We supply a coast guard that flies long patrols from small ships. It wants one aircraft that can fly alone on dull or risky trips and carry people on the others.

1. A light turbine helicopter, optionally piloted. It takes off, patrols and lands on deck by itself, or carries a pilot and four others. The pilot can take over at any time.
2. Payload 470 kg, take-off mass at most 1,800 kg, with at least 200 kg of fuel beside the full payload. For light loads the tank must hold at least 380 litres.
3. Hover at full mass at sea level, and cruise at 180 km/h.
4. The landing spot is 12 m long, rotors turning. The hangar door is 3.6 m high. The deck trolley is 2.8 m wide.
5. A hard deck landing of 2.5 g at full mass must leave no permanent bend.
6. With nobody aboard, no single fault in the controls or in what powers them may bring the aircraft down.
7. It stands on an open deck in salt air.
8. Ship and ground carts supply 28 V DC.
9. Five aircraft a year. Build cost at most 1.8 million euros each, with all tooling paid off over the first ten.
10. We are a sheet-metal and machining works. We have no composite lay-up, and we cannot grind the teeth of angle gears.

**Design reasoning**

**What the deck asks for**

Full mass weighs 17.7 kN. A 2.5 g landing puts 44 kN into the skids. Height, fault tolerance and the missing lay-up room shape most of what follows.

**Lifting 1,800 kg under a 3.6 m door**

1. *One main rotor and a tail rotor.* A coaxial pair needs no tail rotor, but its upper rotor sits about 0.9 m higher. This aircraft stands 3.2 m high with a blade pointing aft, so a coaxial one would reach about 4.1 m and miss the door.
2. *Rotor of 9 m.* Ideal hover power is 17.7 kN × 10.6 m/s = 188 kW. At 70% efficiency that is 268 kW, or about 295 kW with the tail rotor. An 8 m rotor needs about 330 kW. I buy a turboshaft of 336 kW peak, so 9 m leaves a reserve and 8 m leaves none.
3. *Three blades of 320 mm chord at 437.5 rpm.* Tip speed is 206 m/s. Blade loading is 0.08; two such blades would run at 0.12, too near the stall for gusts over a deck.

**From 6,016 rpm to the mast**

4. *A bevel pair and two planetary stages.* 55/36 × 3 × 3 = 13.75. A single planetary stage of 9:1 with the same 36-tooth sun needs a ring of 864 mm pitch diameter; mine are 216 mm. The engine gives 533 N m and the mast takes 7.3 kN m. At its 68 mm necks, bored 40 mm, shear is 7.3 kN m / 54,300 mm³ = 135 MPa in 42CrMo4.
5. *Spiral bevels without tooth grinding.* The teeth are ball-milled with round roots, then case hardened. Mean tooth force is 533 N m / 0.063 m = 8.4 kN at 40 m/s.
6. *Oil.* A 20 l/min pump feeds five jets through cooler and filter. At 3% loss, 10 kW warms the oil by about 18 K.
7. *Housings.* The lower case has feet, ribs and three bored faces, so it is sand cast in A356. The round housings above it are turned, which saves patterns.

**Holding a blade that pulls 21 tonnes**

8. *Elastomeric bearings.* An estimated 172 kN per blade becomes about 210 kN at 110% speed. One bought 250 kN spherical bearing per blade gives flap, lag and pitch without grease. Separate hinges would need three sealed bearings each in salt air. Two M16 bolts in double shear carry the pull at 210 kN / 804 mm² = 260 MPa.
9. *Blades without lay-up.* An extruded 6061 spar carries the pull. Foam is moulded round it, and a bakelite skin is cured over both in a heated mould. One mould serves all three blades.
10. *Swashplate.* Three 3 kN servos move it. A blade's twisting moment is estimated at 150 N m; on a 132 mm lever that is 1.1 kN per link, so 3.4 kN against 9 kN. A stroke of ±35 mm gives about ±15° of pitch.

**Keeping the nose straight**

11. *Tail rotor 5.32 m behind the mast.* It needs 7.3 / 5.32 = 1.4 kN. At 205 m/s that loads its 140 mm blades to 0.13, too near the stall; they need about 230 mm of chord. Two blades teeter on one hub. A 2 kN screw jack with two motors sets their pitch through the hollow shaft.
12. *Boom.* Two pressed 2 mm halves are riveted to machined formers. Where the tailplane passes through, side bending is 1.4 kN × 1.0 m / 90,000 mm³, about 16 MPa.

**Landing hard**

13. *Two bent cross tubes of 70 mm.* The rear one takes about 71% of the load: 15.6 kN a leg × 0.84 m / 15,500 mm³ = 850 MPa. That calls for hardened and tempered 42CrMo4, 5 mm thick. The front one sees about 200 MPa, so 6061-T6 with a 12 mm wall does. Both hold only while the balance point stays under the mast. Wheels with oil struts would need six more moving assemblies and brakes.

**A body made of sheet**

14. *Pressed 5052-H32 skins.* Cabin and doors are 2.5 mm, cowlings 1.5 mm. They weigh more than laminate, but the works can make them, and the alloy stands salt air well. Rivets are set wet in sealant.
15. *Bonded centre box.* Sandwich panels with foam cores join gearbox, skids, cabin and tail. The 440-litre bladder inside it is centred 118 mm behind the mast, so burning fuel hardly moves the balance.
16. *Tool-free small forms.* End plates and tail fairing are sintered in PA12. At five aircraft a year, moulds for them would never pay.

**Flying with an empty seat**

17. *Electric signalling.* Four actuators move the stick, collective and pedals; each has two motors, a clutch and two position sensors. Signals go to the servos by wire. Push rods would survive a power failure, but need a second linkage past the fuel cell. A button on each grip releases the autopilot.
18. *Doubling.* Two hydraulic packs each feed one cylinder of every tandem servo. Three processor boards vote. Two 17 A channels each drive one motor of every actuator.
19. *Supply.* Listed loads add up to about 106 A; the 28 V starter-generator gives 150 A. Looms run under the floor, past the box and along the boom. Hoses stay above the deck, close to what they feed.

**Making**

- Skins, frames, firewalls: pressed from laser-cut blanks.
- Floors, brackets, seats: laser cut, bent where needed.
- Hub, grips, swashplate rings: milled from 7075-T6; skid, boom and door fittings from 6061-T6.
- Gearbox shafts, carriers, round housings: turned.
- Panes, intake shoulders, fin skins: hot formed.
- Bought: engine, servos, dampers, bearings, bladder, avionics, standard fasteners.

**Assembly**

1. Build the centre box round the bladder; add deck, beams and floor frames.
2. Fit skid gear, then the cabin floor with seats and controls, then the radio bay.
3. Lower in the bench-built gearbox; add drive shaft, hydraulics and engine.
4. Fit the right aft skin, boom with tailplane, tail shafts and tail gearbox, then the left aft skin.
5. Fit swashplate, servos and hub.
6. Add end plates, fin, tail rotor and fairing.
7. Close the cabin; fit cowlings, exhausts, main blades and cap.

For service, the cowlings come off with M6 screws; the exhaust stubs must come off before the engine cowlings. Three screws release the tail fairing, which must come off to read the tail gearbox's oil level.

**Check against the brief**

1. Five seats: provided. Manual takeover at any time: missed until the power board and the bus are doubled; automatic take-off, patrol and deck landing to be tested.
2. Payload: open until the changes are weighed. 1,800 − 1,100 empty − 470 leaves 230 kg of fuel. The tank holds 440 litres, above the 380 asked; filled, it leaves about 350 kg of payload. The stronger cross tubes take 10 kg from either, so blade roots, tail blades, doubled parts and socket may add 20 kg at most. Balance is to be tested: 470 kg placed 0.7 m ahead of the mast moves the balance point by 470 × 0.7 / 1,800 = 0.18 m. Whether the swashplate's 10° of tilt trims that must be worked out first.
3. Hover: not shown. About 295 kW at the rotors, 9 kW of gear loss and 3 kW for the generator make 307 kW. That is only 9% below the 336 kW peak, on an estimated efficiency, and above the continuous 6,170 N m × 45.8 rad/s = 283 kW, so it holds for a limited time only; to be tested on a tether. Cruise: drag and power at 50 m/s must be worked out, then tested.
4. Size: met in length, 10.6 of 12 m, and across the skids, 2.4 of 2.8 m. At 3.2 m high it passes the 3.6 m door only if the trolley lifts it less than 0.4 m; the buyer must give that height.
5. Landing: to be tested. On paper the tubes stay elastic with the balance point under the mast, but the rear one reaches its 900 MPa yield if that point lies about 75 mm further aft, and the front one its 276 MPa if it lies about 190 mm further forward, which a full payload in the cabin nearly causes. Saddles, clamps and box need a drop test. The rear tube needs a 6 mm wall, 15.6 kN × 0.84 m / 17,800 mm³ = 740 MPa, and the front one must be 42CrMo4 of 5 mm; together they take about 10 kg from the fuel.
6. Single fault: missed. One power board feeds all three processors, and both hydraulic packs hang on one power unit. With no push rods, this also matters with a pilot aboard. A second board and bus come first in further work. The one inertial unit and the one tail screw jack break the rule too: three units must vote, and a second jack in line with the first must still set the pitch if one jams. The one air data unit needs doubles as well, and each servo's two channels share a cable where each needs its own.
7. Salt air: skins are painted, but steel parts at the rotor heads are bare and need regular preservation. Outside their fits they must be zinc-nickel plated. Hub, grips and swashplate rings must change from 7075-T6, which is prone to stress corrosion, to T73. To be tested.
8. 28 V: missed. The aircraft runs on 28 V DC, but has no socket yet for the ship's or cart's supply. One must be added, with a contactor to the power unit.
9. Cost: not costed. Bought parts, shop hours and a tenth of all tooling must be added up against the 1.8 million euros. Pressed skins, sintered fairings, turned housings and the shared blade mould serve it.
10. Works: met, with no lay-up and no ground angle-gear teeth.

Other weak spots:

- Unground bevels at 40 m/s will be noisy, and their life is unproven. A full-power bench run must set their replacement life before flight.
- The blade root relies on its bond: 210 kN / 42,000 mm² = 5 MPa. The three bolts alone would crush the spar's walls. Two rows of bolts in the bare spar inboard of the skin must hold the whole pull without glue; strength and fatigue sums must size them, and the blade gets heavier.
- The bakelite skin is brittle and needs fatigue tests.
- The skin seams have only part of their rivets placed; the final pitch must follow from the load tests.

The model below has none of these changes yet. Blade root, tail blades, bevel run, cross tubes and the doubled controls and supply hold up its release; so do plating, the change to T73 and the socket.

design.py (build123d, millimetres) builds the pieces and their assembly, and ends with product, the parts list, where each made piece names the folder of its shop programs. Its other words: bodies: what moves as one, the first standing still; joins: how the copies of a body hold; joints: a tree, each at 0 in the pose drawn; stops: copies that meet at the end of a range; loops: pins that close a linkage; couples: gears, screws, belts and cables; cables: drawn only; order: each copy with the way it comes from, and how far; show: about six seconds of the product at work; yearly: how many are made in a year; spec: the ratings, loads, sizes and flows of such a product; drives: what moves each axis; tools: tool points with their payload; balances: it walks, flies, swims or balances. Part 1 of 8:

FILE: design.py
"""X to starboard, y forward, the mast at y = 0."""

import math
from bisect import bisect
from functools import cache, wraps
from itertools import accumulate

from build123d import *


# Datum heights of the airframe, which leans forward on its skids together with the mast
LEAN = 2
DRIVE_Z = 1760  # engine output, input shaft and tail shaft
DECK_Z = 1610
FLOOR_Z = 700
HUB_Z = 2880
TAIL_Y = -5320
BOND = 0.15  # bond line
SHAFT_FIT, HOUSING_FIT = 0.02, 0.04  # interference of a bearing on its shaft (m6) and in its housing (P7)

# Outer form. A form is the y of its tip and rows (y, half width, keel z, widest z, crown z, fullness below, fullness above)
POD = (2850, ((2849, 22, 1003, 1020, 1037, 0.56, 0.56), (2700, 295, 815, 1045, 1300, 0.58, 0.58), (2300, 605, 605, 1160, 1740, 0.66, 0.64),
              (1800, 750, 535, 1290, 1990, 0.73, 0.72), (1200, 770, 515, 1345, 2030, 0.75, 0.75), (600, 757, 535, 1340, 1990, 0.745, 0.725),
              (0, 722, 605, 1340, 1945, 0.73, 0.7), (-800, 605, 790, 1400, 1885, 0.69, 0.66), (-1700, 385, 1065, 1450, 1780, 0.61, 0.6),
              (-2050, 295, 1168, 1463, 1738, 0.58, 0.58), (-2400, 225, 1250, 1475, 1700, 0.555, 0.555)))
COWL = (1300, ((1299, 20, 1880, 1910, 1935, 0.6, 0.6), (1150, 195, 1710, 1890, 2080, 0.6, 0.6), (800, 345, 1610, 1845, 2265, 0.6, 0.64),
               (400, 425, 1555, 1805, 2400, 0.6, 0.67), (0, 455, 1540, 1785, 2455, 0.6, 0.68), (-500, 445, 1530, 1765, 2425, 0.6, 0.66),
               (-1100, 395, 1510, 1735, 2295, 0.6, 0.62), (-1700, 305, 1490, 1690, 2085, 0.6, 0.58), (-2100, 195, 1480, 1660, 1935, 0.6, 0.58),
               (-2480, 72, 1470, 1640, 1826, 0.6, 0.7)))
KEEL_DRAFT = 0.02
SKIN, COWL_SKIN, PANE = 2.5, 1.5, 3
SEAM = 0.5  # half the gap between two panels
NOSE_Y, CABIN_Y, BOOM_Y = 2785, 340, -2400
BULKHEADS = (300, -560, -1700)  # aft faces of the front and rear box bulkheads and of the baggage frame
CABIN_SPAN, AFT_SPAN, AFT_STATIONS = (2810, 300), (380, -2430), (-2290, -2350, -2395)
FRONT_DOORWAY = ((1230, 750), (2060, 750), (2060, 1240), (1600, 1780), (1230, 1780))
REAR_DOORWAY = ((420, 750), (1130, 750), (1130, 1780), (420, 1780))
BAGGAGE_HATCH = ((-1230, 1090), (-660, 990), (-660, 1510), (-1230, 1510))
WINDSCREEN = ((2240, 1165), (2745, 1150), (2745, 2150), (1413, 2150))
CHIN_WINDOW = ((2290, 1095), (2462, 890), (2706, 1095))
FRONT_WINDOW = ((1285, 1160), (1885, 1160, 40), (1885, 1420, 300), (1610, 1610, 500), (1285, 1660))
REAR_WINDOW = ((490, 1240), (1050, 1240), (1050, 1680), (490, 1680))
CORNER, DOOR_LAP, PANE_LAP = 50, 18, 18
SILL_Z, HEADER_Z, CHIN_SEAM = 785, 1755, ((2250, 785), (2520, 1020), (NOSE_Y, 1020))  # butt joints between the cabin's pressings
ROOT_GAP, KEEL = 0.2, 0.02  # the gap of those joints, and half that of the seams which close keel and crown from nose to tail and stop short of each bonded frame
PILLAR_Z = (SILL_Z + ROOT_GAP, HEADER_Z - ROOT_GAP)
STRAP, STRAP_HALF, STRAP_ROW = 1.5, 24, 13  # sheet and half width of the butt straps behind those joints and seams, and their rivets' distance from the seam
CABIN_STRAPS = {  # outline and rivets, in y and z
    "Sill strap": (((1152, 754), (1208, 754), (1208, 810), (1152, 810)), ((1166, 768), (1194, 768), (1166, 799), (1194, 799))),
    "Header strap": (((1176, 1705), (1200, 1705), (1200, 1784), (1611, 1784), (1660, 1725), (1722, 1725), (1643, 1820), (1176, 1820)),
                     ((1188, 1717), (1188, 1741), (1188, 1768), (1188, 1795), (1340, 1808), (1490, 1808), (1636, 1796), (1662, 1770), (1690, 1740))),
    "Chin strap": (((2085, 760), (2260, 760), (2385, 869), (2352, 907), (2240, 810), (2085, 810)), ((2105, 772), (2105, 798), (2225, 772), (2225, 798), (2355, 859), (2338, 879))),
}
KEEL_STRAPS = {  # front and rear end, and the stations of their rivets
    "Nose keel strap": (2560, 1275, (2530, 2130, 1730, 1300)),
    "Mid keel strap": (1145, -385, (1120, 760, 400, 270, -360)),
    "Aft keel strap": (-585, -2330, (-610, -1030, -1440, -1870, -2305)),
}
SKIN_ROWS = {"cabin": (358, 7), "front": (326, 7), "rear": (-530, 6), "baggage": (-1676, 4), "boom": (-2365, 6)}  # y and count a side; along all seams only some of the rivets are drawn
CANOPY_POST = (12, 35, 2775, 1465)  # width, depth, front and rear end
HINGED_OFF, SLIDING_OFF = 0.3, 8  # how far a door's inner face stands off the skin
PILLAR_RAKE = 40  # of the windscreen's rear edge from upright
WINDSCREEN_FOOT = (2463, 855)  # the pane's lowest corner
FRONT_PANE_X = 731  # the plane to which a front pane is trimmed
ROOF_BAY = ((301, 315), (-1000, 315), (-1700, 205), (-2330, 45))  # y and half width of the opening under the cowlings
CROSS_TUBES = ((1210, 575), (-450, 795))  # y and z of the front and rear one
TUBE_SLOT = 120
FILLER = (-410, 1545, 90)  # y, z, diameter
FUEL_VENT = (-490, 1745, 20)  # y, z, diameter
DOOR_TRACK = (330, -290, 1390, 12)  # front and rear end, height, and the side of its section
COWL_VENT = (-1525, 2040, 80)  # y, z, diameter
COWL_Y = (1130, -530, -1670, -2460)  # ends of the front cowling, engine cowling and rear fairing
COWL_SPANS = ((1160, -560), (-500, -1700), (-1640, -2480))
COLLAR_HOLE = 515
EXHAUST_AT, EXHAUST_WAY, EXHAUST_D = (130, -1000, 2120), (0.42, -0.66, 0.62), 180
EXHAUST_SLIT = (-1060, -1057)  # from the opening to the top seam
INTAKE = (255, -450, 1915, 2350)  # the shoulder's front and rear y, and its lower and upper z
SHOULDER = (1945, 2305, 502, 440, 430)  # its flat side: lower and upper edge, half width at each, and the run over which it grows out of the cowling
SCOOP_WALL, SCREEN = 2, (-436, 3, 8, 16)  # the screen's front face and thickness, and the height and pitch of its slots
INTAKE_HOLE = ((-330, 2000), (-80, 2000), (-80, 2200), (-330, 2200))
COWL_SCREWS = {"front": ((280, 1990), (280, 2160), (280, 2330), (-515, 1960), (-515, 2150), (-515, 2330)), "engine": ((-538, 1960), (-538, 2150), (-538, 2330), (-1655, 1830), (-1655, 1940), (-1655, 2040)),
               "rear": ((-1682, 1830), (-1682, 2040))}  # y, z
COWL_CLIPS = {"Front cowling clip": ("front", 780), "Engine cowling clip": ("engine", -1120)}  # the cowling that each holds to the roof, and its y
CLIP_SHEET, CLIP_HALF, CLIP_RISE, CLIP_RIVETS = 1.5, 12, 30, (42, 58)
HINGES = {"front": ((2045, 900), (2045, 1190)), "baggage": ((-675, 1130), (-675, 1430))}  # y, z of the leaves on the doors
HINGE_ARM, HINGE_RISE = 48, 15
HINGE_HIGH = HINGE_RISE + SKIN + HINGED_OFF
BEDDING = {"front": 0.04, "baggage": 0.18, "screw": 0.04, "nut": 0.22, "clip": 0.5, "cowling": 0.36, "rivet": 0.28}  # sealant under the fittings
LATCHES = {"front": (1265, 1080), "rear": (1095, 1130), "baggage": (-1195, 1320)}  # y, z
LATCH_D, LATCH_NECK, STRIKER = 22, 6.5, 63  # the striker stands so far ahead of a sliding door's latch
LATCH_PEG = (17, 4)  # keeps a latch from turning in its door: distance from its axis, and diameter
FILLER_PIPE = 63.8

FACE, CORE, PAN, FIRE_SHEET = 1.5, 20, 2, 1
CORE_INSET = 15  # from the skin
PANEL = CORE + 2 * FACE
BOX_X, BOX_Z = 410, 840  # inside half width and underside of the centre box
BOX_Y = (BULKHEADS[1] + PAN + CORE + FACE, BULKHEADS[0])
CABIN_WALL_Y = BULKHEADS[0] + PAN + CORE + FACE
EDGE_ANGLE, LONG_ANGLE = 25, (50, 30, 3)  # a leg; two legs and a wall
DECK_BEAM, DECK_CLEAT = (100, 50, 5), (50, 5, 86)  # under the gearbox: back, leg and wall; leg, wall and length
GEAR_BEAM = 150  # the solid strip in the box's bottom that stands on the rear cross tube
ANGLE_RIVETS = {"long": ((38, 17), 46, 4), "edge": ((14, 14), 40, 3)}  # from the heel on each leg, from the ends, count
CLEAT_RIVETS = {"deck": ((22, 39), (17, 69)), "beam": ((25,), (9, 27))}  # from the heel, and along it
FLOOR_RIVETS = (400, 850, 1110, 1480, 1950)  # y
ENGINE_RIVETS = ((-1650, -1330, -1010, -630), (-1630, -1310, -990, -610))  # y, starboard and port
RIVET_PLAY, BULB_ROOM = 0.1, 9  # of a rivet in its hole, and the potted hole in a core behind a blind one
FUEL_HATCH, FUEL_SCREWS, FUEL_DRAIN = (-300, -442, 120), (48, 12), (0, -400, 16)  # x, y and diameter in the deck, and in the bottom
MOUNTS = [(x, y) for x in (165, -165) for y in (125, -125)]  # of the main gearbox
MOUNT_BOLTS = [(x, y + step) for x, y in MOUNTS for step in (44, -44)]
DECK_UNITS, UNIT_BOLT = ((300, -300), (315, 110), (-300, -245), (-315, 110)), 115  # two hydraulic packs, oil cooler and oil tank
UNIT_BOLTS = [(x, y + step) for x, y in DECK_UNITS for step in (UNIT_BOLT, -UNIT_BOLT)]
CLAMP_X, CLAMP_BOLT, CLAMP_HALF = 300, 47, 45
CLAMP_BOLTS = [[(x, y + step) for x in (CLAMP_X, -CLAMP_X) for step in (CLAMP_BOLT, -CLAMP_BOLT)] for y, _ in CROSS_TUBES]
BEAM_END, FLOOR_END, FLOOR_SHEET = 2000, 2340, 4
BOWS, BOW_DEPTH, BOW_SHEET = {"cabin": (1203, 960, 2100), "aft": (-1190, 1150, 1740)}, 60, 4  # y on the centre line, lower and upper z
BOW_SWEEP = 15  # of the aft bows, which stand square to the tapering skin
FLOOR_FRAMES = (800, 1700)
ENGINE_BEAM_X = 240
ENGINE_FEET = [(ENGINE_BEAM_X, -810, 0), (-ENGINE_BEAM_X, -810, 180), (0, -700, 90)]  # x, y and the way each foot points
FOOT_BOLT = 30
SHELF_Z = 1330
BOOM_BOLTS, BOOM_WEB, BOOM_DOUBLER = (190, 8), 4, (400, 8)  # the doubler's diameter and thickness
LOOM_D = 44
LOOM_WAYS = {"front": ((-500, 1000), (500, 1000), (0, 640)), "rear": ((-500, 1300), (500, 1300)), "baggage": ((-270, 1520), (270, 1520))}  # x, z of the holes in each bulkhead
ENGINE_AXIS = 215  # above the output shaft
HANGER_BOLTS = ((38, -22), (-38, -22))
FLOOR_HOLES = []  # x, y, diameter; the cabin's fittings add theirs
SHELF_HOLES = []

# Skid gear, measured from the ground
TRACK, SKID_D, SKID_WALL, SKID_Z = 2280, 80, 4, 48
SKID_REAR, SKID_RUN, TOE = -760, 2560, (400, 40, 370, 24)  # the toe's bend radius, angle, straight and inward cant
CROSS_D, CROSS_BENDS = 70, ((440, 60), (450, 65))  # radius and angle, front and rear
CROSS_WALLS = (12, 5)
SADDLE_HALF = 44
PEG_ANGLE, PEG_REACH, PEG_THICK, PEG_SCREW = 47, 150, 20, 47  # how far round the rear cross tube's bend a foot peg sits
LEG_SEAT, LEG_BOLT = 50, 92  # from the skid's axis
STEP_Z, STEP_WIDTH, STEP_SHEET = 300, 100, 6
SKID_BOLTS, STEP_BRACKET, STEP_BOLT = (24, -24), (3, 22), (28, 34)  # along a saddle; sheet and half width of a step's brackets; their bolts' distance from the bend on leg and toe

# Boom and tail surfaces
BOOM_END, BOOM_TOP, BOOM_RADII, BOOM_SKIN = -5207, 1700, (225, 95), 2
FORMERS = ((BOOM_Y, 12), (-3020, 3), (-3630, 3), (-4170, 3), (-4700, 3))  # front face and thickness
FORMER_FLANGE, RING_FLANGE = (22, 2.5, 13, 4), (44, 4, 30, 11)  # depth, wall, the rivets' distance from the front face and their count a side
FORMER_SLOT = 11
BOOM_SEAM = 0.25  # sealant on each side of the seams, and under their straps
SEAM_STRAP = (-2450, -5185, 20, 11, 2)  # inside keel and crown: front and rear end, half width, the rivets' distance from the seam, and their count in a bay
END_SCREWS = (-65, -25, 15, 45)  # round the boom from its side
TAILPLANE_CLEAT = (2, 32, 22, 22)  # sheet, half length, and the distance of its bolt and its rivets from the bend
END_PLATE, EAR = 15, 50
FIN_SADDLE = (50, 16)  # side and depth of the blocks that hold the fin's posts inside the boom
TAIL_CASE_BOLTS = [(x, z) for x in (36, -36) for z in (36, -36)]
COVER_R, COVER_Y = 52.2, (-2440, -5180)
TAILPLANE = (-4200, 1570, 360, 0.13, 2000)  # leading edge, height, chord, thickness ratio, span
TAILPLANE_SPAR = (100, 36)  # behind the leading edge, diameter
TIP_RIB, TIP_SCREWS = 12, (45, 200)
END_FIN = {"upper": ((-30, -8, 100, 370, 36), (30, -8, 100, 370, 36), (250, 118, 192, 366, 23), (292, 150, 213, 358, 17), (308, 190, 236, 338, 8)),
           "lower": ((30, -8, 100, 370, 36), (220, 100, 176, 352, 24), (258, 130, 196, 344, 17), (274, 172, 218, 326, 8))}  # from the tailplane: nose, crest and trailing edge behind its leading edge, thickness
END_FIN_HALF, END_FIN_WALL, END_FIN_PEGS = 19, 2.5, ((70, 150), 14, 26)  # half the width of its root; the places, diameter and length of the pegs that join its halves
FIN_AT, FIN_YAW = (-142, -4965, 1595), 6
FIN_ROWS = ((-730, -285, -505, 1), (-690, -250, -490, 14), (0, 225, -225, 27), (890, -365, -605, 14), (930, -405, -620, 1))  # height, leading edge, trailing edge, half thickness
FIN_PLATE, FIN_SKIN, FIN_POSTS, POST_D, FIN_LEAD = 4, 2, (115, -100), 24, (-160, 160)
BEACON_X, BEACON_TAB, LEAD_SLOT = -510, 22, (-460, 800)
BEACON_FOOT = (16, 20, 20)  # thickness and height of its fork, and its bolts' distance from the middle
FAIRING = ((-5208, 92, 1508, 1868), (-5260, 90, 1530, 1870), (-5320, 86, 1590, 1870), (-5380, 76, 1652, 1852), (-5420, 55, 1700, 1824), (-5438, 24, 1736, 1784))  # y, half width, keel and crown of the tail fairing
FAIRING_WALL, FAIRING_SCREWS, FAIRING_SLOTS = 2.5, ((48, 1600), (-48, 1600), (0, 1548)), ((-5368, 48), (-5386, 40))  # the slots' rear end and half height, starboard and port
GUARD_AT, GUARD_D, GUARD_RUNS, GUARD_BOLTS = (-320, -752), 20, [230, (200, 21), 330], (30, 140)
RADOME_Y, ANTENNAS = -3800, ((-2620, 125), (-3350, 48))  # y, and angle round the boom from starboard
ANTENNA_ROWS = ((5, 46, -74, 36), (18, 42, -60, 33), (34, 34, -42, 26), (45, 22, -24, 16), (49, 9, -9, 7))  # height, nose, tail and half width of its teardrop
ANTENNA_SCREWS, RADOME_SCREWS, AERIAL_FOOT = (56, -84), (104, -104), 5  # along the boom

# Main gearbox; heights from the input shaft's axis. 55/36 x 3 x 3 = 13.75
MAIN_BEVEL = (4, 32, 25)  # module, face width, pressure angle
SPIRAL = 15  # the main bevels' spiral angle; the pinion's is of the other hand
PINION_TEETH, WHEEL_TEETH = 36, 55
MODULE, SUN_TEETH, PLANET_TEETH, RING_TEETH, PLANETS = 3, 36, 18, 72, 6
ORBIT = MODULE * (SUN_TEETH + PLANET_TEETH) / 2
BACKLASH, ROOT_R = 0.2, 1  # the bevels' teeth are ball-milled with round roots, not ground
SPLINE, MAST_SPLINE = (2, 24), (2, 37)  # module, teeth
CASE_BOTTOM, CASE_TOP, CASE_REAR, FOOT = -110, 104, 150, 18
STACK_D, PILOT_D, STUD_R, STUDS = 280, 232, 128, 12
STAGE, SUN_Z = 106, 120  # pitch of the planetary stages, and the foot of the first sun
HOUSING_Z, HOUSING_TOP = CASE_TOP + 2 * STAGE, 568
MAST_D, MAST_BORE, MAST_BEARINGS = 80, 40, (348, 542)
CAGE_FOOT, CAGE_TOP, CAGE_BOLT_R, PLANET_BORE, NEEDLE_SEAT = 4.5, 11.5, 91, 33, 14.7  # the ring that holds the planet pins' lower ends
LOCK_NUT, LOCK_WASHER, LOCK_KEY = (40, 58, 9), (50, 62, 1.25), 6  # thread, diameter and width of a DIN 981 nut; ring, tabs and thickness of its DIN 5406 washer, and its key
INPUT_WIDTH = 23  # of the input shaft's taper roller bearings
SUCTION, PUMP_FLANGE = (38, 4), 5  # the holes from the sump to the pump
ANVIL_WAY = 54  # through the sump cover, to back its bearing's inner ring while the bevel shaft is pressed in
SUMP_SEAL, QUILL_SEAL = (86, 2, 7), (148, 3, 141)  # bore, cord and place; the joints above the oil get flange sealant
QUILL_D, QUILL_BOLT = 153, 64
SUMP_BOLTS, WHEEL_BOLTS, GUIDE_BOLTS = (55, 4), (48, 8), (71, 6)
SERVO_ANGLES, SERVO_FOOT_Z = (90, 210, 330), HOUSING_Z + 12
INPUT_HUB = (134, 214)  # where pinion and brake disc seat, behind the mast
BRAKE_FACE, ENGINE_FACE, PACK, PACK_R = 256, 700, 18, 50  # the two ends of the input drive shaft, and its couplings
CALIPER_BOLTS = ((118, 25), (118, -25))
CASE_DRAFT = 1.5

# Main rotor and swashplate. The rotor turns clockwise from above
BLADES, AZIMUTH = 3, 2
HINGE_R, CONING, BLADE_PITCH = 200, 2, 8
FLAP, LAG, FEATHER = (-5, 25), 8, 20
HUB_HALF, HUB_PLATE, BEARING_R = 79, 40, 46  # half the width of an arm, its thickness, the elastomeric bearing's radius
RUBBER_D, STACK_BOLT = 76, 16  # a blade pulls 172 kN, and 210 kN at 110% speed
HUB_PILOTS, HUB_SPIGOT, HUB_CLAMP, HUB_CLAMP_SCREWS = (79, 66), 87, 10, (52, 6)  # the mast under and over its spline, on which two rings centre the hub
STACK_BOLTS, SEAT_BOLTS = [(-91, y) for y in (17, -17)], (18, -18)
HORN_Y, HORN_BOLTS, DAMPER_X = -119, (108, 138), 222
BLADE_BOLTS = [(310, y) for y in (28, -28)]
BLADE_ROWS = ((670, -84, 16, 120, 56), (1000, -80, 16, 240, 44), (2600, -80, 16, 240, 44), (4170, -80, 16, 240, 44), (4240, -74, 20, 238, 39), (4280, -56, 30, 232, 28),
              (4300, -20, 50, 220, 14))  # from the hinge: nose, crest, trailing edge, thickness
TWIST, BLADE_WALL = 6, 1.5  # the washout from the first row to the last, and the skin
SPAR_START, SPAR_END, SPAR_TOP, SPAR_BOLT_Y = 430, 4150, 16, 15
SPAR = ((-70, 3, 2), (-64, 9, 6), (-30, SPAR_TOP, 20), (48, SPAR_TOP, 3))  # the upper half of its section
TONGUE, TONGUE_BOLTS = (-34, 44, 12, 700), (480, 560, 640)  # across, half thickness, end
WEIGHT = (-52, 16, 2600)  # the nose weight's place, diameter and length
CAP_R, CAP_FLAT, CAP_RIM_Z, CAP_Z, CAP_POST_R = 325, 110, 135, 200, 75
SWASH_Z, FIXED_R, TURNING_R, FIXED_DROP, SWASH_SLIDE, SWASH_TILT = 2560, 157, 182, 38, 36, 10  # the radii are those of the lugs' faces
SERVO_STROKE = 35
POST_R, POST_HIGH, POST_SCREW, SCISSOR_ARM = (70, 95), 58, 13, 100  # fixed and turning scissor
PITCH_LINK = 280
ROD_END = {10: (24, 13, 13, 32, 10.5, 48), 6: (15, 8.4, 8, 20, 6.5, 30)}  # ball, neck, half width, head, head width, reach
COLLAR = (215, 245, 275, 2350, 2490, 2545)  # radii of its hole, wall and rim; heights of its floor, flare and rim
STAY_BOLT_R = 229

# Tail drive; stations are measured aft of the mast, along the shaft
TAIL_FACE, TAIL_JOINT, TAIL_FLANGE = 925, 1590, 5160  # the engine's rear flange, the middle coupling, the tail gearbox's flange
TAIL_PACK, TAIL_PACK_R, TAIL_YOKE, TAIL_TUBE, YOKE_PIN = 12, 30, 8, (30, 2), 14
HANGER_R = 52
TAIL_BEVEL, TAIL_PINION_TEETH, TAIL_WHEEL_TEETH, TAIL_SHIFT = (4, 18, 25), 13, 30, 0.35
PINION_SPLINE, OUTPUT_SPLINE = (1.5, 14), (1.5, 17)
TAIL_CASE_HALF, TAIL_CASE_R, TAIL_CASE_FRONT, TAIL_ROOM, TAIL_SPIGOT = 50, 76, 103, 126, 64
PINION_BEARINGS, OUTPUT_BEARINGS, OUTPUT_BOLTS = (70, 118), (48, 262), (69.5, 6)
PINION_SEAT, OUTPUT_SEAT, HANGER_SEAT, WHEEL_FACE = 25 + SHAFT_FIT, 30 + SHAFT_FIT, 55 - HOUSING_FIT, 22
TAIL_PLUGS = ((90, 16), (195, 16), (270, 12))  # angle and thread of the filler, the level glass and the drain
ACTUATOR_SCREWS = [(x, y) for x in (28, -28) for y in (28, -28)]

# Tail rotor, on the starboard side; its top blade moves aft, and its pitch, -10 to +20 degrees, pushes the tail to port
TAIL_HUB_X, TAIL_ROTOR_R, TAIL_AZIMUTH, TAIL_PITCH, TEETER = 390, 750, 0, 5, 10
TAIL_BLADE_ROWS = ((180, -42, 0, 98, 20), (722, -42, 0, 98, 20), (741, -37, 2, 97, 16), (TAIL_ROTOR_R, -20, 10, 92, 8))  # from the shaft: nose, crest, trailing edge, thickness
TAIL_SPAR = ((119, -22, 3), (712, -22, 8), (712, -2, 8), (480, 4, 200), (200, 22, 200), (119, 22, 3))  # it narrows toward the nose to balance the blade
TAIL_SPAR_THICK, TAIL_BLADE_WALL, ROOT_CHEEK = 8, 1.2, (119, 167)
TAIL_HUB_END, TAIL_GRIP_END, TAIL_GRIP_BOLTS, GRIP_HALF, GRIP_BORE = 52, 165, (133, 152), 31, 52
GRIP_START, GRIP_WALL, THRUST_WIDTH, GRIP_SPACER, GRIP_ROLLERS, SPINDLE = 52.2, 12, 16, 6.8, 15, 50  # what is stacked on a tail blade's spindle; a blade pulls 30 kN with its grip
TEETER_FLAT, TEETER_PIN, TEETER_BUSH = 18, (16, 18, 12, 10), (18, 17, 24, 1)  # from the shaft's axis; journal and thread with their lengths; a bush's diameter and length, and its flange's
TAIL_HORN, CROSSHEAD_Z, PITCH_STROKE, DRIVE_PIN_Z = (66, -45), 97, 13.5, 38
PITCH_BEARING_X, PITCH_BEARING, RAM_D = -84, (10, 30, 14), 40

# Engine bay; the engine's sizes run aft along its output shaft
ACCESSORY_CASE = (180, -80, 330, 740, 880)  # half width, bottom, top, front, rear
FOOT_BASE, FOOT_HIGH, FOOT_WALL, FOOT_LENGTH, FOOT_EYE = 50, 70, 6, 90, 50
EXHAUST_LENGTH, EXHAUST_WALL = 300, 1.5
BLADDER_WALL, FUEL_PORTS = 2, ((22, 0), (-22, 0), (0, 24))  # feed, vent and plug on the access plate
BRAKE_PORT = (-60, 0, 40)  # on a hydraulic pack

# Door fittings
DOOR_SWING, DOOR_TRAVEL, LATCH_DEPTH = {"front": 82.5, "baggage": 79.2}, 588, 23
RAIL_HEIGHTS, RAIL_D, RAIL_DEPTH = (830, 1735), 20, 95  # where the sliders meet the door, and how far inside it the rails lie
SLIDER_Y, SLIDER_LONG, RAIL_STOP, RAIL_WALL, RAIL_BOSS = 1080, 80, 40, 3, 28
RAIL_FOOT, STEM_SCREW, STRUT_SCREWS = (3, 18, (24, 44)), 6.5, (549, 562)  # sheet, half width and rivets of a rail's foot; from the middle of a slider's stem; x under a strut
RAIL_STRUT = (1135, 535, 570, 12)  # under the lower rail's arm: its y, the inner and outer x of its foot, its thickness
SEAL_BAND, SEAL_HIGH = (15, 3), 10  # outer and inner edge of a sliding door's seal, from the doorway, and its free height

# Seats, controls and electrics
FLOOR_TOP = FLOOR_Z + FLOOR_SHEET
SEAT_X, SEAT_Y, SEAT_HALF, BENCH_Y, BENCH_HALF = 330, 1160, 220, 460, 540  # y of the foot of the backrest
SEAT_HIGH, SEAT_DEEP, BACKREST, CUSHION = 238, 420, (120, 620), (400, 70)
SEAT_SCREWS, BENCH_SCREWS, SEAT_ROWS = (170, -170), (500, 170, -170, -500), (SEAT_DEEP + 20, 62)
SEAT_POSTS, BENCH_POSTS, POST_SHEET, POST_DEPTH = (180, -180), (530, 180, -180, -530), 5, 70
BENCH_PLACES, BELT, ANCHOR_NUT, BELT_ANCHORS = (360, 0, -360), 44, 12, ((150, 105), (-150, 105), (0, 590))  # across the backrest, and up it
CLINCH_HOLE, SWITCHES = 8.7, (60, -60, -110)  # channel A, channel B and rotor brake, above the stop button
CONSOLE_Y, CONSOLE_SCREWS, DISPLAY_X = 1990, [(x, y) for x in (70, -70) for y in (-25, -95)], 175
ACTUATOR_FEET, ACTUATOR_BACK, OUTPUT_SCREWS = [(x, -35, z) for x in (32, -32) for z in (-15, -55)], [(x, y, -70) for x in (32, -32) for y in (22, -22)], (14, -14)
ROLL_AT, COLLECTIVE_AT, PEDALS_AT = (385, 1700), (20, 1200), (300, 2130)
STICK_D, STICK_RUNS, LEVER_LENGTH, LEVER_ANGLE, ARM_THICK = 20, [230, (150, 25), 110], 420, 30, 27
UNITS = {  # x, y, z, width, length, height
    "Battery": (0, 2155, FLOOR_TOP, 210, 270, 230),
    "Cabin junction box": (-400, 1820, FLOOR_TOP, 120, 100, 50),
    "Backup battery": (0, 670, FLOOR_TOP, 270, 210, 160),
    "Mission computer": (-310, 670, FLOOR_TOP, 300, 210, 150),
    "Air data unit": (320, 670, FLOOR_TOP, 200, 160, 90),
    "Power unit": (135, -1850, SHELF_Z, 180, 200, 110),
    "Inertial unit": (0, -2050, SHELF_Z, 120, 120, 90),
    "Link radio": (0, -2225, SHELF_Z, 130, 170, 80),
    "Computer case": (-110, -1830, SHELF_Z, 140, 130, 88),
}
FLOOR_UNITS, LUG, LUG_THICK = [name for name in UNITS if UNITS[name][2] == FLOOR_TOP], 20, 5
CASE_FLOOR, CASE_WALL, LID_SHEET, SOCKETS = 10, 8, 2, ((28, 50), (-28, 50))
BOARD, BOARD_Y, BOARD_SCREW, SPACER = (100, 70, 1.6), -12, 4, 14

HOLES, FASTENERS = {}, {}  # what each piece is drilled for, and the copies that each rivet, screw or nut holds; the fastenings fill both

ADD, CUT, KEEP = Mode.ADD, Mode.SUBTRACT, Mode.INTERSECT
PITCH = {3: 0.5, 4: 0.7, 5: 0.8, 6: 1, 8: 1.25, 10: 1.5, 12: 1.75, 16: 2, 20: 2.5, 24: 3}
X, Y, Z = Vector(1, 0, 0), Vector(0, 1, 0), Vector(0, 0, 1)
AIRFRAME = Pos(0, 0, DRIVE_Z) * Rot(-LEAN, 0, 0) * Pos(0, 0, -DRIVE_Z)


def polar(r, angle, z=0.0):
    return Vector(r * math.cos(math.radians(angle)), r * math.sin(math.radians(angle)), z)


def spread(start, end, count):
    return [start + (end - start) * k / (count - 1) for k in range(count)]


def circle_of(r, count, first=0.0, z=0.0):
    return [polar(r, first + 360 * k / count, z) for k in range(count)]


def facing(at, way, across=None):
    """A place at a point, with its z along way."""
    way = Vector(way).normalized()
    across = Vector(across) if across else X if abs(way.X) < 0.9 else Y
    return Location(Plane(Vector(at), x_dir=across - way * across.dot(way), z_dir=way))


def point(place, x=0.0, y=0.0, z=0.0):
    return (place * Pos(x, y, z)).position


def heading(place, way=Z):
    return point(place, *way) - point(place)


def outline(points, radius=0.0):
    """A flat face through corners (u, v) or (u, v, radius)."""
    edges, path = [], []
    for before, here, after in zip(points[-1:] + points[:-1], points, points[1:] + points[:1]):
        r, p = here[2] if len(here) > 2 else radius, Vector(*here[:2])
        a, b = (Vector(*before[:2]) - p).normalized(), (Vector(*after[:2]) - p).normalized()
        half = math.radians(a.get_angle(b)) / 2
        path.append((p + a * (r / math.tan(half)), p + (a + b).normalized() * (r / math.sin(half) - r), p + b * (r / math.tan(half))) if r else (p,))
    for this, following in zip(path, path[1:] + path[:1]):
        if len(this) == 3:
            edges.append(Edge.make_three_point_arc(*this))
        if (this[-1] - following[0]).length > 1e-6:
            edges.append(Edge.make_line(this[-1], following[0]))
    return Face(Wire(edges))


def prism(points, axis, start, end, radius=0.0):
    """An outline drawn through along X (its corners are y, z), Y (x, z) or Z (x, y)."""
    plane = {"X": Plane.YZ.offset(start), "Y": Plane.XZ.offset(-start), "Z": Plane.XY.offset(start)}[axis]
    return Solid.extrude(plane * outline(list(points), radius), {"X": X, "Y": Y, "Z": Z}[axis] * (end - start))


def block(x0, x1, y0, y1, z0, z1, radius=0.0):
    return prism([(x0, y0), (x1, y0), (x1, y1), (x0, y1)], "Z", z0, z1, radius)


def rod(d, start, end):
    start, end = Vector(start), Vector(end)
    return Solid.make_cylinder(d / 2, (end - start).length, Plane(facing(start, end - start)))


def section(profile, edge=0.5):
    """The half section of a round piece from corners (diameter, z) or (diameter, z, fillet), with its outside corners chamfered."""
    corners = [Vector(d / 2, z) for d, z, *_ in profile]
    sense = sum(a.cross(b).Z for a, b in zip(corners, corners[1:] + corners[:1]))
    points = []
    for before, p, after, (_, _, *radius) in zip(corners[-1:] + corners[:-1], corners, corners[1:] + corners[:1], profile):
        a, b = before - p, after - p
        outside = edge and p.X > 0 and b.cross(a).Z * sense > 0 and abs(a.get_angle(b) - 90) < 1 and min(a.length, b.length) > 2.5 * edge
        points += [(q.X, q.Y) for q in (p + a.normalized() * edge, p + b.normalized() * edge)] if outside else [(p.X, p.Y, *radius)]
    return Plane.XZ * outline(points)


def ring(outside, bore, z0, z1):
    return [(bore, z0), (outside, z0), (outside, z1), (bore, z1)]


def drill(d, places, way, depth):
    """Holes from each of the places into the piece."""
    add([rod(d, Vector(at), Vector(at) + Vector(way) * depth) for at in places], mode=CUT)


def tap(size, places, way, depth):
    """Blind tapped holes, drilled three pitches deeper than the thread."""
    drill(size, places, way, depth)
    drill(round(size - PITCH[size], 1), places, way, depth + 3 * PITCH[size])


def match_drilled(make):
    """The piece with the holes for the rivets and screws that pass it."""
    @wraps(make)
    def drilled():
        with BuildPart() as piece:
            add(make())
            add([rod(d, point(place, z=1), point(place, z=-depth)) for place, d, depth in HOLES[make.__name__.removeprefix("make_")]], mode=CUT)
        return piece.part
    return cache(drilled)


def turned(profile, edge=0.5):
    with BuildPart() as piece:
        revolve(section(profile, edge), Axis.Z)
    return piece.part


def mirrored(shape):
    with BuildPart() as piece:
        add(shape.mirror(Plane.YZ))
    return piece.part


def plate(points, thickness, holes=(), radius=0.0):
    """A flat piece on z = 0, with holes (x, y, diameter)."""
    with BuildPart() as piece:
        extrude(outline(list(points), radius), thickness, dir=Z)
        for x, y, d in holes:
            drill(d, [(x, y, 0)], Z, thickness)
    return piece.part


def tube(outside, wall, length):
    with BuildPart() as piece:
        with BuildSketch():
            Circle(outside / 2)
            if wall:
                Circle(outside / 2 - wall, mode=CUT)
        extrude(amount=length)
    return piece.part


def strip(corners, thickness, radius):
    """The section of a folded sheet whose outer face runs through the corners, with the metal on its left."""
    path = [Vector(*c) for c in corners]
    ways = [(b - a).normalized() for a, b in zip(path, path[1:])]
    near, far = [], []
    for p, a, b in zip(path, ways[:1] + ways, ways + ways[-1:]):
        q, turn = p + (Z.cross(a) + Z.cross(b)) * (thickness / (1 + a.dot(b))), a.cross(b).Z
        near.append((p.X, p.Y, (radius + thickness * (turn > 0)) * (abs(turn) > 1e-6)))
        far.append((q.X, q.Y, (radius + thickness * (turn < 0)) * (abs(turn) > 1e-6)))
    return near + far[::-1]


def root_of(f, a, b):
    """Where f changes its sign between a and b."""
    rising = f(b) > 0
    for _ in range(24):
        a, b = (a, (a + b) / 2) if (f((a + b) / 2) > 0) == rising else ((a + b) / 2, b)
    return (a + b) / 2


def upright(y):
    """Stands a piece drawn in x and z across the fuselage, with its front face at y."""
    return Pos(0, y, 0) * Rot(90, 0, 0)


def rectangle(u0, u1, v0, v1, radius=0):
    return [(u0, v0, radius), (u1, v0, radius), (u1, v1, radius), (u0, v1, radius)]


def folded(fold, x0, x1, keep=None, holes=()):
    """A sheet folded about lines along x; fold is its corners (y, z), thickness and inside radius. holes: (point, way, diameter)."""
    with BuildPart() as piece:
        add(prism(strip(*fold), "X", x0, x1))
        if keep:
            add(keep, mode=KEEP)
        for spot, direction, d in holes:
            drill(d, [Vector(spot) - Vector(direction) * (fold[1] + 0.1)], direction, 2 * fold[1] + 0.2)
    return piece.part


def bracket(first, face_at, reach, thickness, edge=11):
    """The place and fold of an angle. Its y leg lies on the place first; the other lies on the face that face_at(point) gives, and its hole is reach from the bend."""
    second = face_at(point(first))
    for _ in range(6):
        n, m = heading(first), heading(second)
        u, v = (m - n * n.dot(m)).normalized(), (n - m * n.dot(m)).normalized()
        heel = point(first) - u * ((point(first) - point(second)).dot(m) / u.dot(m))
        second = face_at(heel + v * reach[0])
    end = reach[-1] + edge
    corners = [(v.dot(u) * end, v.dot(n) * end), (0, 0), ((point(first) - heel).length + edge, 0)]
    return facing(heel, n, u.cross(n)), (corners, thickness, 2 * thickness), [facing(heel + v * s + m * thickness, m, u.cross(n)) for s in reach]


def bent_tube(outside, wall, runs, holes=()):
    """A tube from the origin along x that bends toward y; runs are lengths and (radius, angle)."""
    with BuildPart() as bent:
        here = Pos()
        for run in runs:
            face = here * Plane.YZ.location * Face(Wire.make_circle(outside / 2), [Wire.make_circle(outside / 2 - wall)])
            if isinstance(run, tuple):
                revolve(face, Axis(point(here, 0, run[0]), Z), run[1])
            else:
                extrude(face, run, dir=heading(here, X))
            here = after(here, [run])
        for spot, direction, d in holes:
            drill(d, [Vector(spot) - Vector(direction) * outside], direction, 2 * outside)
    return bent.part


def after(here, runs):
    """Where a tube arrives."""
    for run in runs:
        here = here * (Pos(0, run[0]) * Rot(0, 0, run[1]) * Pos(0, -run[0]) if isinstance(run, tuple) else Pos(run, 0))
    return here


def lengthwise(x, y, z, turn=0):
    """Lays a bar forward from y, turned about its own axis; unturned, its y points up."""
    return facing((x, y, z), Y, -X) * Rot(0, 0, turn)


def sideways(x):
    """Stands a piece drawn in y and z with its underside at x."""
    return facing((x, 0, 0), X, Y)


def foil(chord, ratio, s):
    """Half the thickness of a four-digit aerofoil at the share s of its chord."""
    return 5 * ratio * chord * (0.2969 * math.sqrt(s) - 0.126 * s - 0.3516 * s ** 2 + 0.2843 * s ** 3 - 0.1015 * s ** 4) + 0.8 * s


def foil_face(chord, ratio, nose, start=0.0, end=1.0, wall=0.0):
    """An aerofoil between two shares of its chord, which runs along +x from nose; wall: the hollow inside it."""
    shares = [start + (end - start) * k / 6 for k in range(7)] if start else [end * (k / 13) ** 2 for k in range(1, 14)]
    upper, lower = ([Vector(nose + chord * s, side * (foil(chord, ratio, s) - wall)) for s in shares] for side in (1, -1))
    arcs = [Edge.make_three_point_arc(*side[k:k + 3]) for side in (upper, lower) for k in range(0, len(shares) - 2, 2)]
    front = Edge.make_line(lower[0], upper[0]) if start else Edge.make_three_point_arc(lower[0], (nose + wall, 0), upper[0])
    return Face(Wire([*arcs, front, Edge.make_line(lower[-1], upper[-1])]))


def foil_wire(x, nose, crest, tail, thick, blunt=0.0):
    """An aerofoil across x that is thickest at crest; blunt thickens its trailing edge on each side."""
    along = lambda s: nose + (crest - nose) * s / 0.3 if s < 0.3 else crest + (tail - crest) * (s - 0.3) / 0.7
    upper = [Vector(x, along(s), foil(thick, 1, s) + blunt * s ** 2) for s in ((k / 12) ** 2 for k in range(1, 13))]
    points = [Vector(p.X, p.Y, -p.Z) for p in upper[::-1]] + [Vector(x, nose, 0)] + upper
    return Wire([Edge.make_spline(points, parameters=list(range(len(points)))), Edge.make_line(points[-1], points[0])])


def foil_body(rows, wall=0.0, twist=lambda x: 0, blunt=0.0):
    """A blade or fin along x through rows (x, nose, crest, trailing edge, thickness), or the room inside its wall."""
    rows = [(x + wall * ((k == 0) - (k == len(rows) - 1)), nose + 1.5 * wall, crest, tail - 5 * wall - 8 * blunt, thick - 2 * wall, blunt) for k, (x, nose, crest, tail, thick) in enumerate(rows)]
    return Solid.make_loft([foil_wire(*r).rotate(Axis.X, twist(r[0])) for r in rows], ruled=True)


def smooth(xs, ys, x):
    """The natural cubic spline through xs, ys, at x."""
    n, h = len(xs), [b - a for a, b in zip(xs, xs[1:])]
    up, right, bend = [0.0] * n, [0.0] * n, [0.0] * n
    for i in range(1, n - 1):
        pivot = 2 * (h[i - 1] + h[i]) - h[i - 1] * up[i - 1]
        up[i] = h[i] / pivot
        right[i] = (6 * ((ys[i + 1] - ys[i]) / h[i] - (ys[i] - ys[i - 1]) / h[i - 1]) - h[i - 1] * right[i - 1]) / pivot
    for i in range(n - 2, 0, -1):
        bend[i] = right[i] - up[i] * bend[i + 1]
    i = min(max(bisect(xs, x) - 1, 0), n - 2)
    a, b = (xs[i + 1] - x) / h[i], (x - xs[i]) / h[i]
    return a * ys[i] + b * ys[i + 1] + ((a ** 3 - a) * bend[i] + (b ** 3 - b) * bend[i + 1]) * h[i] ** 2 / 6


@cache
def row(form, y):
    tip, rows = form
    return [smooth([math.sqrt(tip - r[0]) for r in rows], [r[k] for r in rows], math.sqrt(tip - y)) for k in range(1, 7)]


def outer_point(form, y, u):
    """A point of the starboard skin at station y; u runs from -1 (keel) through 0 (widest line) to 1 (crown)."""
    wide, low, mid, high, full_low, full_high = row(form, y)
    rise, full, t = (high - mid, full_high, u) if u >= 0 else (low - mid, full_low, -u)
    b1, b2, b3 = 3 * t * (1 - t) ** 2, 3 * t * t * (1 - t), t ** 3
    return Vector(wide * (1 - b3 - b2 * (1 - full)), y, mid + rise * (b1 * full + b2 * (1 - KEEL_DRAFT) + b3))


def skin_normal(form, y, u):
    return (outer_point(form, y + 0.5, u) - outer_point(form, y - 0.5, u)).cross(outer_point(form, y, u + 1e-4) - outer_point(form, y, u - 1e-4)).normalized()


def skin_point(form, y, u, depth=0.0):
    """The point at the same station that lies depth under the skin."""
    p, normal = outer_point(form, y, u), skin_normal(form, y, u)
    inward = Z if abs(u) == 1 else Vector(normal.X, 0, normal.Z)
    return p - inward * ((depth(y, p.Z) if callable(depth) else depth) / inward.dot(normal))


def at_height(form, y, z):
    return root_of(lambda u: outer_point(form, y, u).Z - z, -1, 1)


def on_skin(form, y, z, side=1, depth=0.0):
    """A place on the skin: z is its outward normal, x points forward."""
    u = at_height(form, y, z)
    normal = skin_normal(form, y, u)
    p = outer_point(form, y, u) - normal * depth
    return facing((side * p.X, p.Y, p.Z), (side * normal.X, normal.Y, normal.Z), Y)


def skin_section(form, y, depth, both=False, steps=8):
    points = [skin_point(form, y, k / steps, depth) for k in range(-steps, steps + 1)]
    ends = [(outer_point(form, y, u + 0.001) - outer_point(form, y, u)) * (1000 / steps) for u in (-1, 0.999)]
    side = Edge.make_spline(points, ends, parameters=list(range(2 * steps + 1)), scale=False)
    return Wire([side, side.mirror(Plane.YZ) if both else Edge.make_line(points[-1], points[0])])


@cache
def skin_body(form, depth, span, both=False, steps=8, count=4):
    """The solid that lies depth under the skin between two stations: its starboard half, or both."""
    a, b = (math.sqrt(form[0] - y) for y in span)
    count = max(count, round((b - a) / 1.6))
    stations = [form[0] - (a + (b - a) * k / count) ** 2 for k in range(count + 1)]
    if span == AFT_SPAN:
        stations[-1:-1] = AFT_STATIONS
    return Solid.make_loft([skin_section(form, y, depth, both, steps) for y in stations])


def grown(points, by):
    """A convex outline, larger all round."""
    corners, out = [Vector(*p[:2]) for p in points], []
    for before, p, after in zip(corners[-1:] + corners[:-1], corners, corners[1:] + corners[:1]):
        a, b = (p - before).normalized().cross(Z), (after - p).normalized().cross(Z)
        out.append(tuple(p + (a + b) * (by / (1 + a.dot(b))))[:2])
    return out


def between(fore, aft):
    return [(aft, 0), (fore, 0), (fore, 3000), (aft, 3000)]


def span_of(points, margin=40):
    return max(p[0] for p in points) + margin, min(p[0] for p in points) - margin


def panel(form, depth, thickness, span, trim, openings=(), holes=(), both=False):
    """A piece of the skin: what lies inside trim, less its openings and its holes (place, diameter)."""
    with BuildPart() as piece:
        add(skin_body(form, depth, span, both))
        add(trim, mode=KEEP)
        add(skin_body(form, depth + thickness, span, both), mode=CUT)
        for opening in openings:
            add(opening, mode=CUT)
        for place, d in holes:
            drill(d, [point(place, z=12)], -heading(place), 24)
    return piece.part


@cache
def cowl_foot(y):
    """The height at which the cowling stands on the fuselage."""
    half = lambda form, z: outer_point(form, y, at_height(form, y, z)).X
    crown = row(POD, y)[3]
    return root_of(lambda z: half(POD, z) - half(COWL, z), row(COWL, y)[2], crown)


def cowl_side(fore, aft, gap=3):
    """The side view of a cowling, down to the fuselage."""
    count = round((fore - aft) / 110)
    foot = [(y, round(cowl_foot(y) + gap)) for y in (aft + (fore - aft) * k / count for k in range(count + 1))]
    return foot + [(fore, 3000), (aft, 3000)]


def roof_bay():
    """The side view of the opening under the cowlings."""
    edge = [(a[0] + (b[0] - a[0]) * k / 7, a[1] + (b[1] - a[1]) * k / 7) for a, b in zip(ROOF_BAY, ROOF_BAY[1:]) for k in range(7)] + [ROOF_BAY[-1]]
    height = lambda y, x: skin_point(POD, y, root_of(lambda u: skin_point(POD, y, u, SKIN).X - x, 0.1, 0.99), SKIN).Z
    return [(y, round(height(y, x), 1)) for y, x in edge] + [(edge[-1][0], 2100), (edge[0][0], 2100)]


def exhaust_opening():
    """The side view of the cowling's opening round an exhaust stub."""
    stub, outside = facing(EXHAUST_AT, EXHAUST_WAY), lambda p: p.X - point(on_skin(COWL, p.Y, p.Z)).X
    rim = [point(stub, p.X, p.Y, root_of(lambda s: outside(point(stub, p.X, p.Y, s)), -20, 260)) for p in circle_of(EXHAUST_D / 2 + 13, 12)]
    return [(round(p.Y), round(p.Z), 30) for p in rim]


def hinge_places(door, side):
    """For each hinge of a door, the places of its leaves: the one on the door, and the one on the fuselage."""
    out = []
    for y, z in HINGES[door]:
        moving = on_skin(POD, y, z, side, -HINGED_OFF - SKIN - BEDDING[door])
        ball, reach = point(moving, HINGE_ARM, 0, HINGE_RISE), math.hypot(HINGE_ARM, HINGE_HIGH)
        seat = on_skin(POD, root_of(lambda s: (point(on_skin(POD, s, ball.Z, side, -BEDDING[door])) - ball).length - reach, ball.Y, ball.Y + 90), ball.Z, side, -BEDDING[door])
        toward = (ball - point(seat)).normalized()
        pin = heading(seat).cross(toward).normalized()
        forward = -toward.rotate(Axis((0, 0, 0), pin), math.degrees(math.asin(HINGE_HIGH / reach)))
        out.append((moving, facing(point(seat), pin.cross(forward), forward)))
    return out


def striker(side):
    spot = point(on_skin(POD, *LATCHES["rear"], side), STRIKER)
    return on_skin(POD, spot.Y, spot.Z, side)


def at_turn(y, u, side=1, depth=0.0):
    return on_skin(POD, y, outer_point(POD, y, u).Z, side, depth)


def at_width(y, x, upper, depth=0.0):
    """A place on the roof or the belly."""
    return at_turn(y, root_of(lambda u: outer_point(POD, y, u).X - abs(x), 0, 1 if upper else -1), math.copysign(1, x), depth)


def round_skin(y, count, top, side):
    """Places at even steps up the skin, from beside the keel strap to where the roof's half width is top."""
    a, b = (root_of(lambda u: outer_point(POD, y, u).X - x, 0, end) for x, end in ((2 * STRAP_HALF, -1), (top, 1)))
    turns = [a + (b - a) * k / 80 for k in range(81)]
    run = [0, *accumulate((outer_point(POD, y, v) - outer_point(POD, y, u)).length for u, v in zip(turns, turns[1:]))]
    return [at_turn(y, turns[bisect(run, run[-1] * k / (count - 1)) - 1], side, -BEDDING["rivet"]) for k in range(count)]


@cache
def cowl_clip(name, side=1):
    """A clip between the inside of a cowling and the roof."""
    y = COWL_CLIPS[name][1]
    inside = on_skin(COWL, y, cowl_foot(y) + CLIP_RISE, side, COWL_SKIN + BEDDING["clip"]) * Rot(180, 0, 0)
    return inside, *bracket(inside, lambda p: at_width(p.Y, p.X, True, -BEDDING["screw"]), CLIP_RIVETS, CLIP_SHEET)


def cowl_screws(which, side=1):
    clips = [(y, cowl_foot(y) + CLIP_RISE) for held, y in COWL_CLIPS.values() if held == which]
    return [on_skin(COWL, y, z, side, -BEDDING["screw"]) for y, z in (*COWL_SCREWS[which], *clips)]


def tube_slot(k):
    y, z = CROSS_TUBES[k]
    return [(y - TUBE_SLOT / 2, 300), (y + TUBE_SLOT / 2, 300), (y + TUBE_SLOT / 2, z + CLAMP_HALF, 15), (y - TUBE_SLOT / 2, z + CLAMP_HALF, 15)]


@cache
def cowl_width(y, z):
    return outer_point(COWL, y, at_height(COWL, y, z)).X


def scoop_width(y, z):
    """The half width of the shoulder's inside: it leaves the cowling, and stands out to a flat side with softly rounded edges."""
    (fore, _, bottom, top), (low, high, wide, narrow, run) = INTAKE, SHOULDER
    ease = lambda s: (t := min(max(s, 0), 1)) ** 2 * (3 - 2 * t)
    share = ease((fore - 20 - y) / run) * ease((z - bottom - 12) / (2 * (low - bottom) - 6)) * ease((top - 8 - z) / (2 * (top - high) - 8))
    base = cowl_width(y, z) + 0.6
    return base + share * (wide + (narrow - wide) * (z - low) / (high - low) - base)


def pan_bodies(form, y, flange, depth, thickness):
    """Outside and inside of a pressed frame whose web lies at y and whose flange follows the skin."""
    sense, corner = math.copysign(1, flange), 5 * thickness
    bodies = []
    for radius in (corner, corner - thickness):
        turns = [math.radians(a) for a in (90, 60, 30, 0)]
        rows = [(corner - radius * math.sin(t), corner - radius * math.cos(t)) for t in turns] + [(s, corner - radius) for s in (abs(flange) / 2, abs(flange) + 10)]
        bodies.append(Solid.make_loft([skin_section(form, y + sense * s, depth + inset, True) for s, inset in rows], ruled=True))
    return bodies


def pan(spec, cuts=(), holes=(), screws=()):
    _, y, flange, _, _ = spec
    outside, inside = pan_bodies(*spec)
    with BuildPart() as frame:
        add(outside)
        add(block(-900, 900, *sorted((y - flange, y + flange)), 0, 3000), mode=KEEP)
        add(inside, mode=CUT)
        for points in cuts:
            add(prism(points, "Y", y - 100, y + 100), mode=CUT)
        for x, z, d in holes:
            drill(d, [(x, y - 5, z)], Y, 10)
        for place in screws:
            drill(CLINCH_HOLE, [point(place)], -heading(place), 8)
    return frame.part


def web(y, depth, thickness, cuts=(), holes=()):
    """A flat piece across the fuselage, drawn in x and z, that keeps depth from the skin at station y."""
    with BuildPart() as piece:
        extrude(Plane.XZ.offset(-y).to_local_coords(Face(skin_section(POD, y, depth, True))), thickness, dir=Z)
        for points in cuts:
            add(prism(points, "Z", 0, thickness), mode=CUT)
        for x, z, d in holes:
            drill(d, [(x, z, 0)], Z, thickness)
    return piece.part


def angle_bar(leg, wall, length, other=None):
    """An angle along z; other is its leg along y, if the two differ."""
    return plate([(0, 0), (leg, 0), (leg, wall), (wall, wall), (wall, other or leg), (0, other or leg)], length)


def in_corner(middle, first, second, length):
    """Lays an angle with the middle of its heel at a point, and its legs along two directions."""
    return facing(Vector(middle) - first.cross(second) * (length / 2), first.cross(second), first)


def channel(back, leg, wall, length, holes=()):
    """A channel along z with its back on the y axis; holes (z, side, diameter) lie in the middle of a leg."""
    half = back / 2
    with BuildPart() as bar:
        extrude(outline([(0, -half), (leg, -half), (leg, wall - half), (wall, wall - half), (wall, half - wall), (leg, half - wall), (leg, half), (0, half)]), length, dir=Z)
        for z, side, d in holes:
            drill(d, [(leg / 2, side * half, z)], -Y * side, wall)
    return bar.part


def boom_radius(y):
    return BOOM_RADII[0] + (BOOM_RADII[1] - BOOM_RADII[0]) * (y - BOOM_Y) / (BOOM_END - BOOM_Y)


BOOM_SLOPE = (BOOM_RADII[0] - BOOM_RADII[1]) / (BOOM_Y - BOOM_END)
BOOM_HALF_ANGLE = math.atan(2 * BOOM_SLOPE) / 2
BOOM_APEX = facing((0, BOOM_END - BOOM_RADII[1] / BOOM_SLOPE, BOOM_TOP), (0, math.cos(BOOM_HALF_ANGLE), -math.sin(BOOM_HALF_ANGLE)), X)

def boom_body(depth):
    """A cone with a level crown, somewhat longer than the boom."""
    near, far = (y - point(BOOM_APEX).Y for y in (BOOM_END - 30, BOOM_Y + 40))
    radii = [s * math.tan(BOOM_HALF_ANGLE) - depth / math.cos(BOOM_HALF_ANGLE) for s in (near, far)]
    return BOOM_APEX * Pos(0, 0, near) * Rot(0, 0, 90) * Solid.make_cone(*radii, far - near)


def boom_inside(y):
    """The sketch of a former's rim at a station."""
    radius = boom_radius(y) - BOOM_SKIN - 0.08
    with Locations((0, BOOM_TOP - boom_radius(y))):
        Ellipse(radius * math.cos(2 * BOOM_HALF_ANGLE) ** 0.5 / math.cos(BOOM_HALF_ANGLE), radius)


def on_boom(y, angle):
    """A place on the boom's skin, z outward."""
    s = (y - point(BOOM_APEX).Y) / math.cos(BOOM_HALF_ANGLE)
    return BOOM_APEX * Rot(0, 0, -angle) * facing((s * math.tan(BOOM_HALF_ANGLE), 0, s), (1, 0, -math.tan(BOOM_HALF_ANGLE)), Z)


def boom_hollow(place, aft):
    """The boom's inside radius, so far aft of a place on its skin."""
    return (point(BOOM_APEX.inverse() * place).Z - aft) * math.tan(BOOM_HALF_ANGLE) - BOOM_SKIN


def involute(radius, base):
    angle = math.acos(min(base / radius, 1))
    return math.tan(angle) - angle


def tooth_half(module, teeth, radius, thinner=0.0, pressure=20):
    """Half the angle that an involute tooth takes at a radius."""
    pitch = module * teeth / 2
    base = pitch * math.cos(math.radians(pressure))
    return math.degrees((math.pi * module / 2 - thinner) / (2 * pitch) + involute(pitch, base) - involute(radius, base))


def gear_face(module, teeth, thinner=BACKLASH, tip=1.0, root=1.25):
    """A spur gear's outline with a tooth on +x."""
    pitch, edges = module * teeth / 2, []
    start = max(pitch * math.cos(math.radians(20)), pitch - root * module)
    radii = [start + (pitch + tip * module - start) * s for s in (0, 0.4, 1)]
    for k in range(teeth):
        flank = lambda k, side: [polar(r, 360 * k / teeth + side * tooth_half(module, teeth, r, thinner)) for r in radii]
        up, down, following = flank(k, -1), flank(k, 1)[::-1], flank(k + 1, -1)
        edges += [Edge.make_three_point_arc(*up), Edge.make_three_point_arc(up[-1], polar(radii[-1], 360 * k / teeth), down[0]), Edge.make_three_point_arc(*down)]
        floor = [down[-1], *(p.normalized() * (pitch - root * module) for p in (down[-1], following[0]) if start > pitch - root * module + 0.01), following[0]]
        edges += [Edge.make_line(a, b) for a, b in zip(floor, floor[1:])]
    return Face(Wire(edges))


def cut_teeth(module, teeth, z0, z1, thinner=BACKLASH):
    """Cuts outside teeth between two heights."""
    blank = rod(module * (teeth + 2) + 2, (0, 0, z0), (0, 0, z1))
    add(blank - Solid.extrude(Pos(0, 0, z0) * gear_face(module, teeth, thinner, 1.1), Z * (z1 - z0)), mode=CUT)


def cut_spline(spline, z0, z1):
    cut_teeth(*spline, z0, z1, 0.1)


def spline_bore(spline):
    return spline[0] * (spline[1] - 1.6)


def spline_hole(spline, turn=0):
    return Rot(0, 0, turn) * gear_face(*spline, -0.04, 1.1, 0.85)


def broach_spline(spline, z0, z1, turn=0):
    extrude(Pos(0, 0, z0) * spline_hole(spline, turn), z1 - z0, dir=Z, mode=CUT)


def spline_end(s):
    """Corners of a shaft's end from its bearing shoulder at s: neck, spline, relief and M40 x 1.5 thread."""
    return [(42, s), (42, s + 17), (52, s + 17), (52, s + 38), (37, s + 38), (37, s + 42), (40, s + 42), (40, s + 53)]


def bevel_cone(bevel, teeth, mate):
    """Cone distance, and the directions along and across the pitch cone, for a wheel on +z with its apex at the origin."""
    angle = math.atan2(teeth, mate)
    return bevel[0] * math.hypot(teeth, mate) / 2, Vector(math.sin(angle), 0, math.cos(angle)), Vector(math.cos(angle), 0, -math.sin(angle))


def bevel_corner(bevel, teeth, mate, toe, height):
    """(diameter, z) of a point at the heel or toe, height modules above the pitch cone."""
    distance, along, across = bevel_cone(bevel, teeth, mate)
    p = (along * distance + across * (height * bevel[0])) * (1 - toe * bevel[1] / distance)
    return round(2 * p.X, 2), round(p.Z, 2)


def bevel_flank(bevel, teeth, mate, shift=0.0):
    """One flank of the gap on +x at the heel, from above the tip to the working depth: (y, height, slope of the normal)."""
    module, _, pressure = bevel
    distance, along, _ = bevel_cone(bevel, teeth, mate)
    virtual = teeth / along.Z
    pitch, out = module * virtual / 2, []
    for k in range(7):
        r = pitch + module * (shift + 1.1 - 2.05 * k / 6)
        half = math.radians(180 / virtual - tooth_half(module, virtual, r, BACKLASH - 2 * shift * module * math.tan(math.radians(pressure)), pressure))
        out.append((r * math.sin(half), r * math.cos(half) - pitch, half + math.acos(pitch * math.cos(math.radians(pressure)) / r)))
    return out
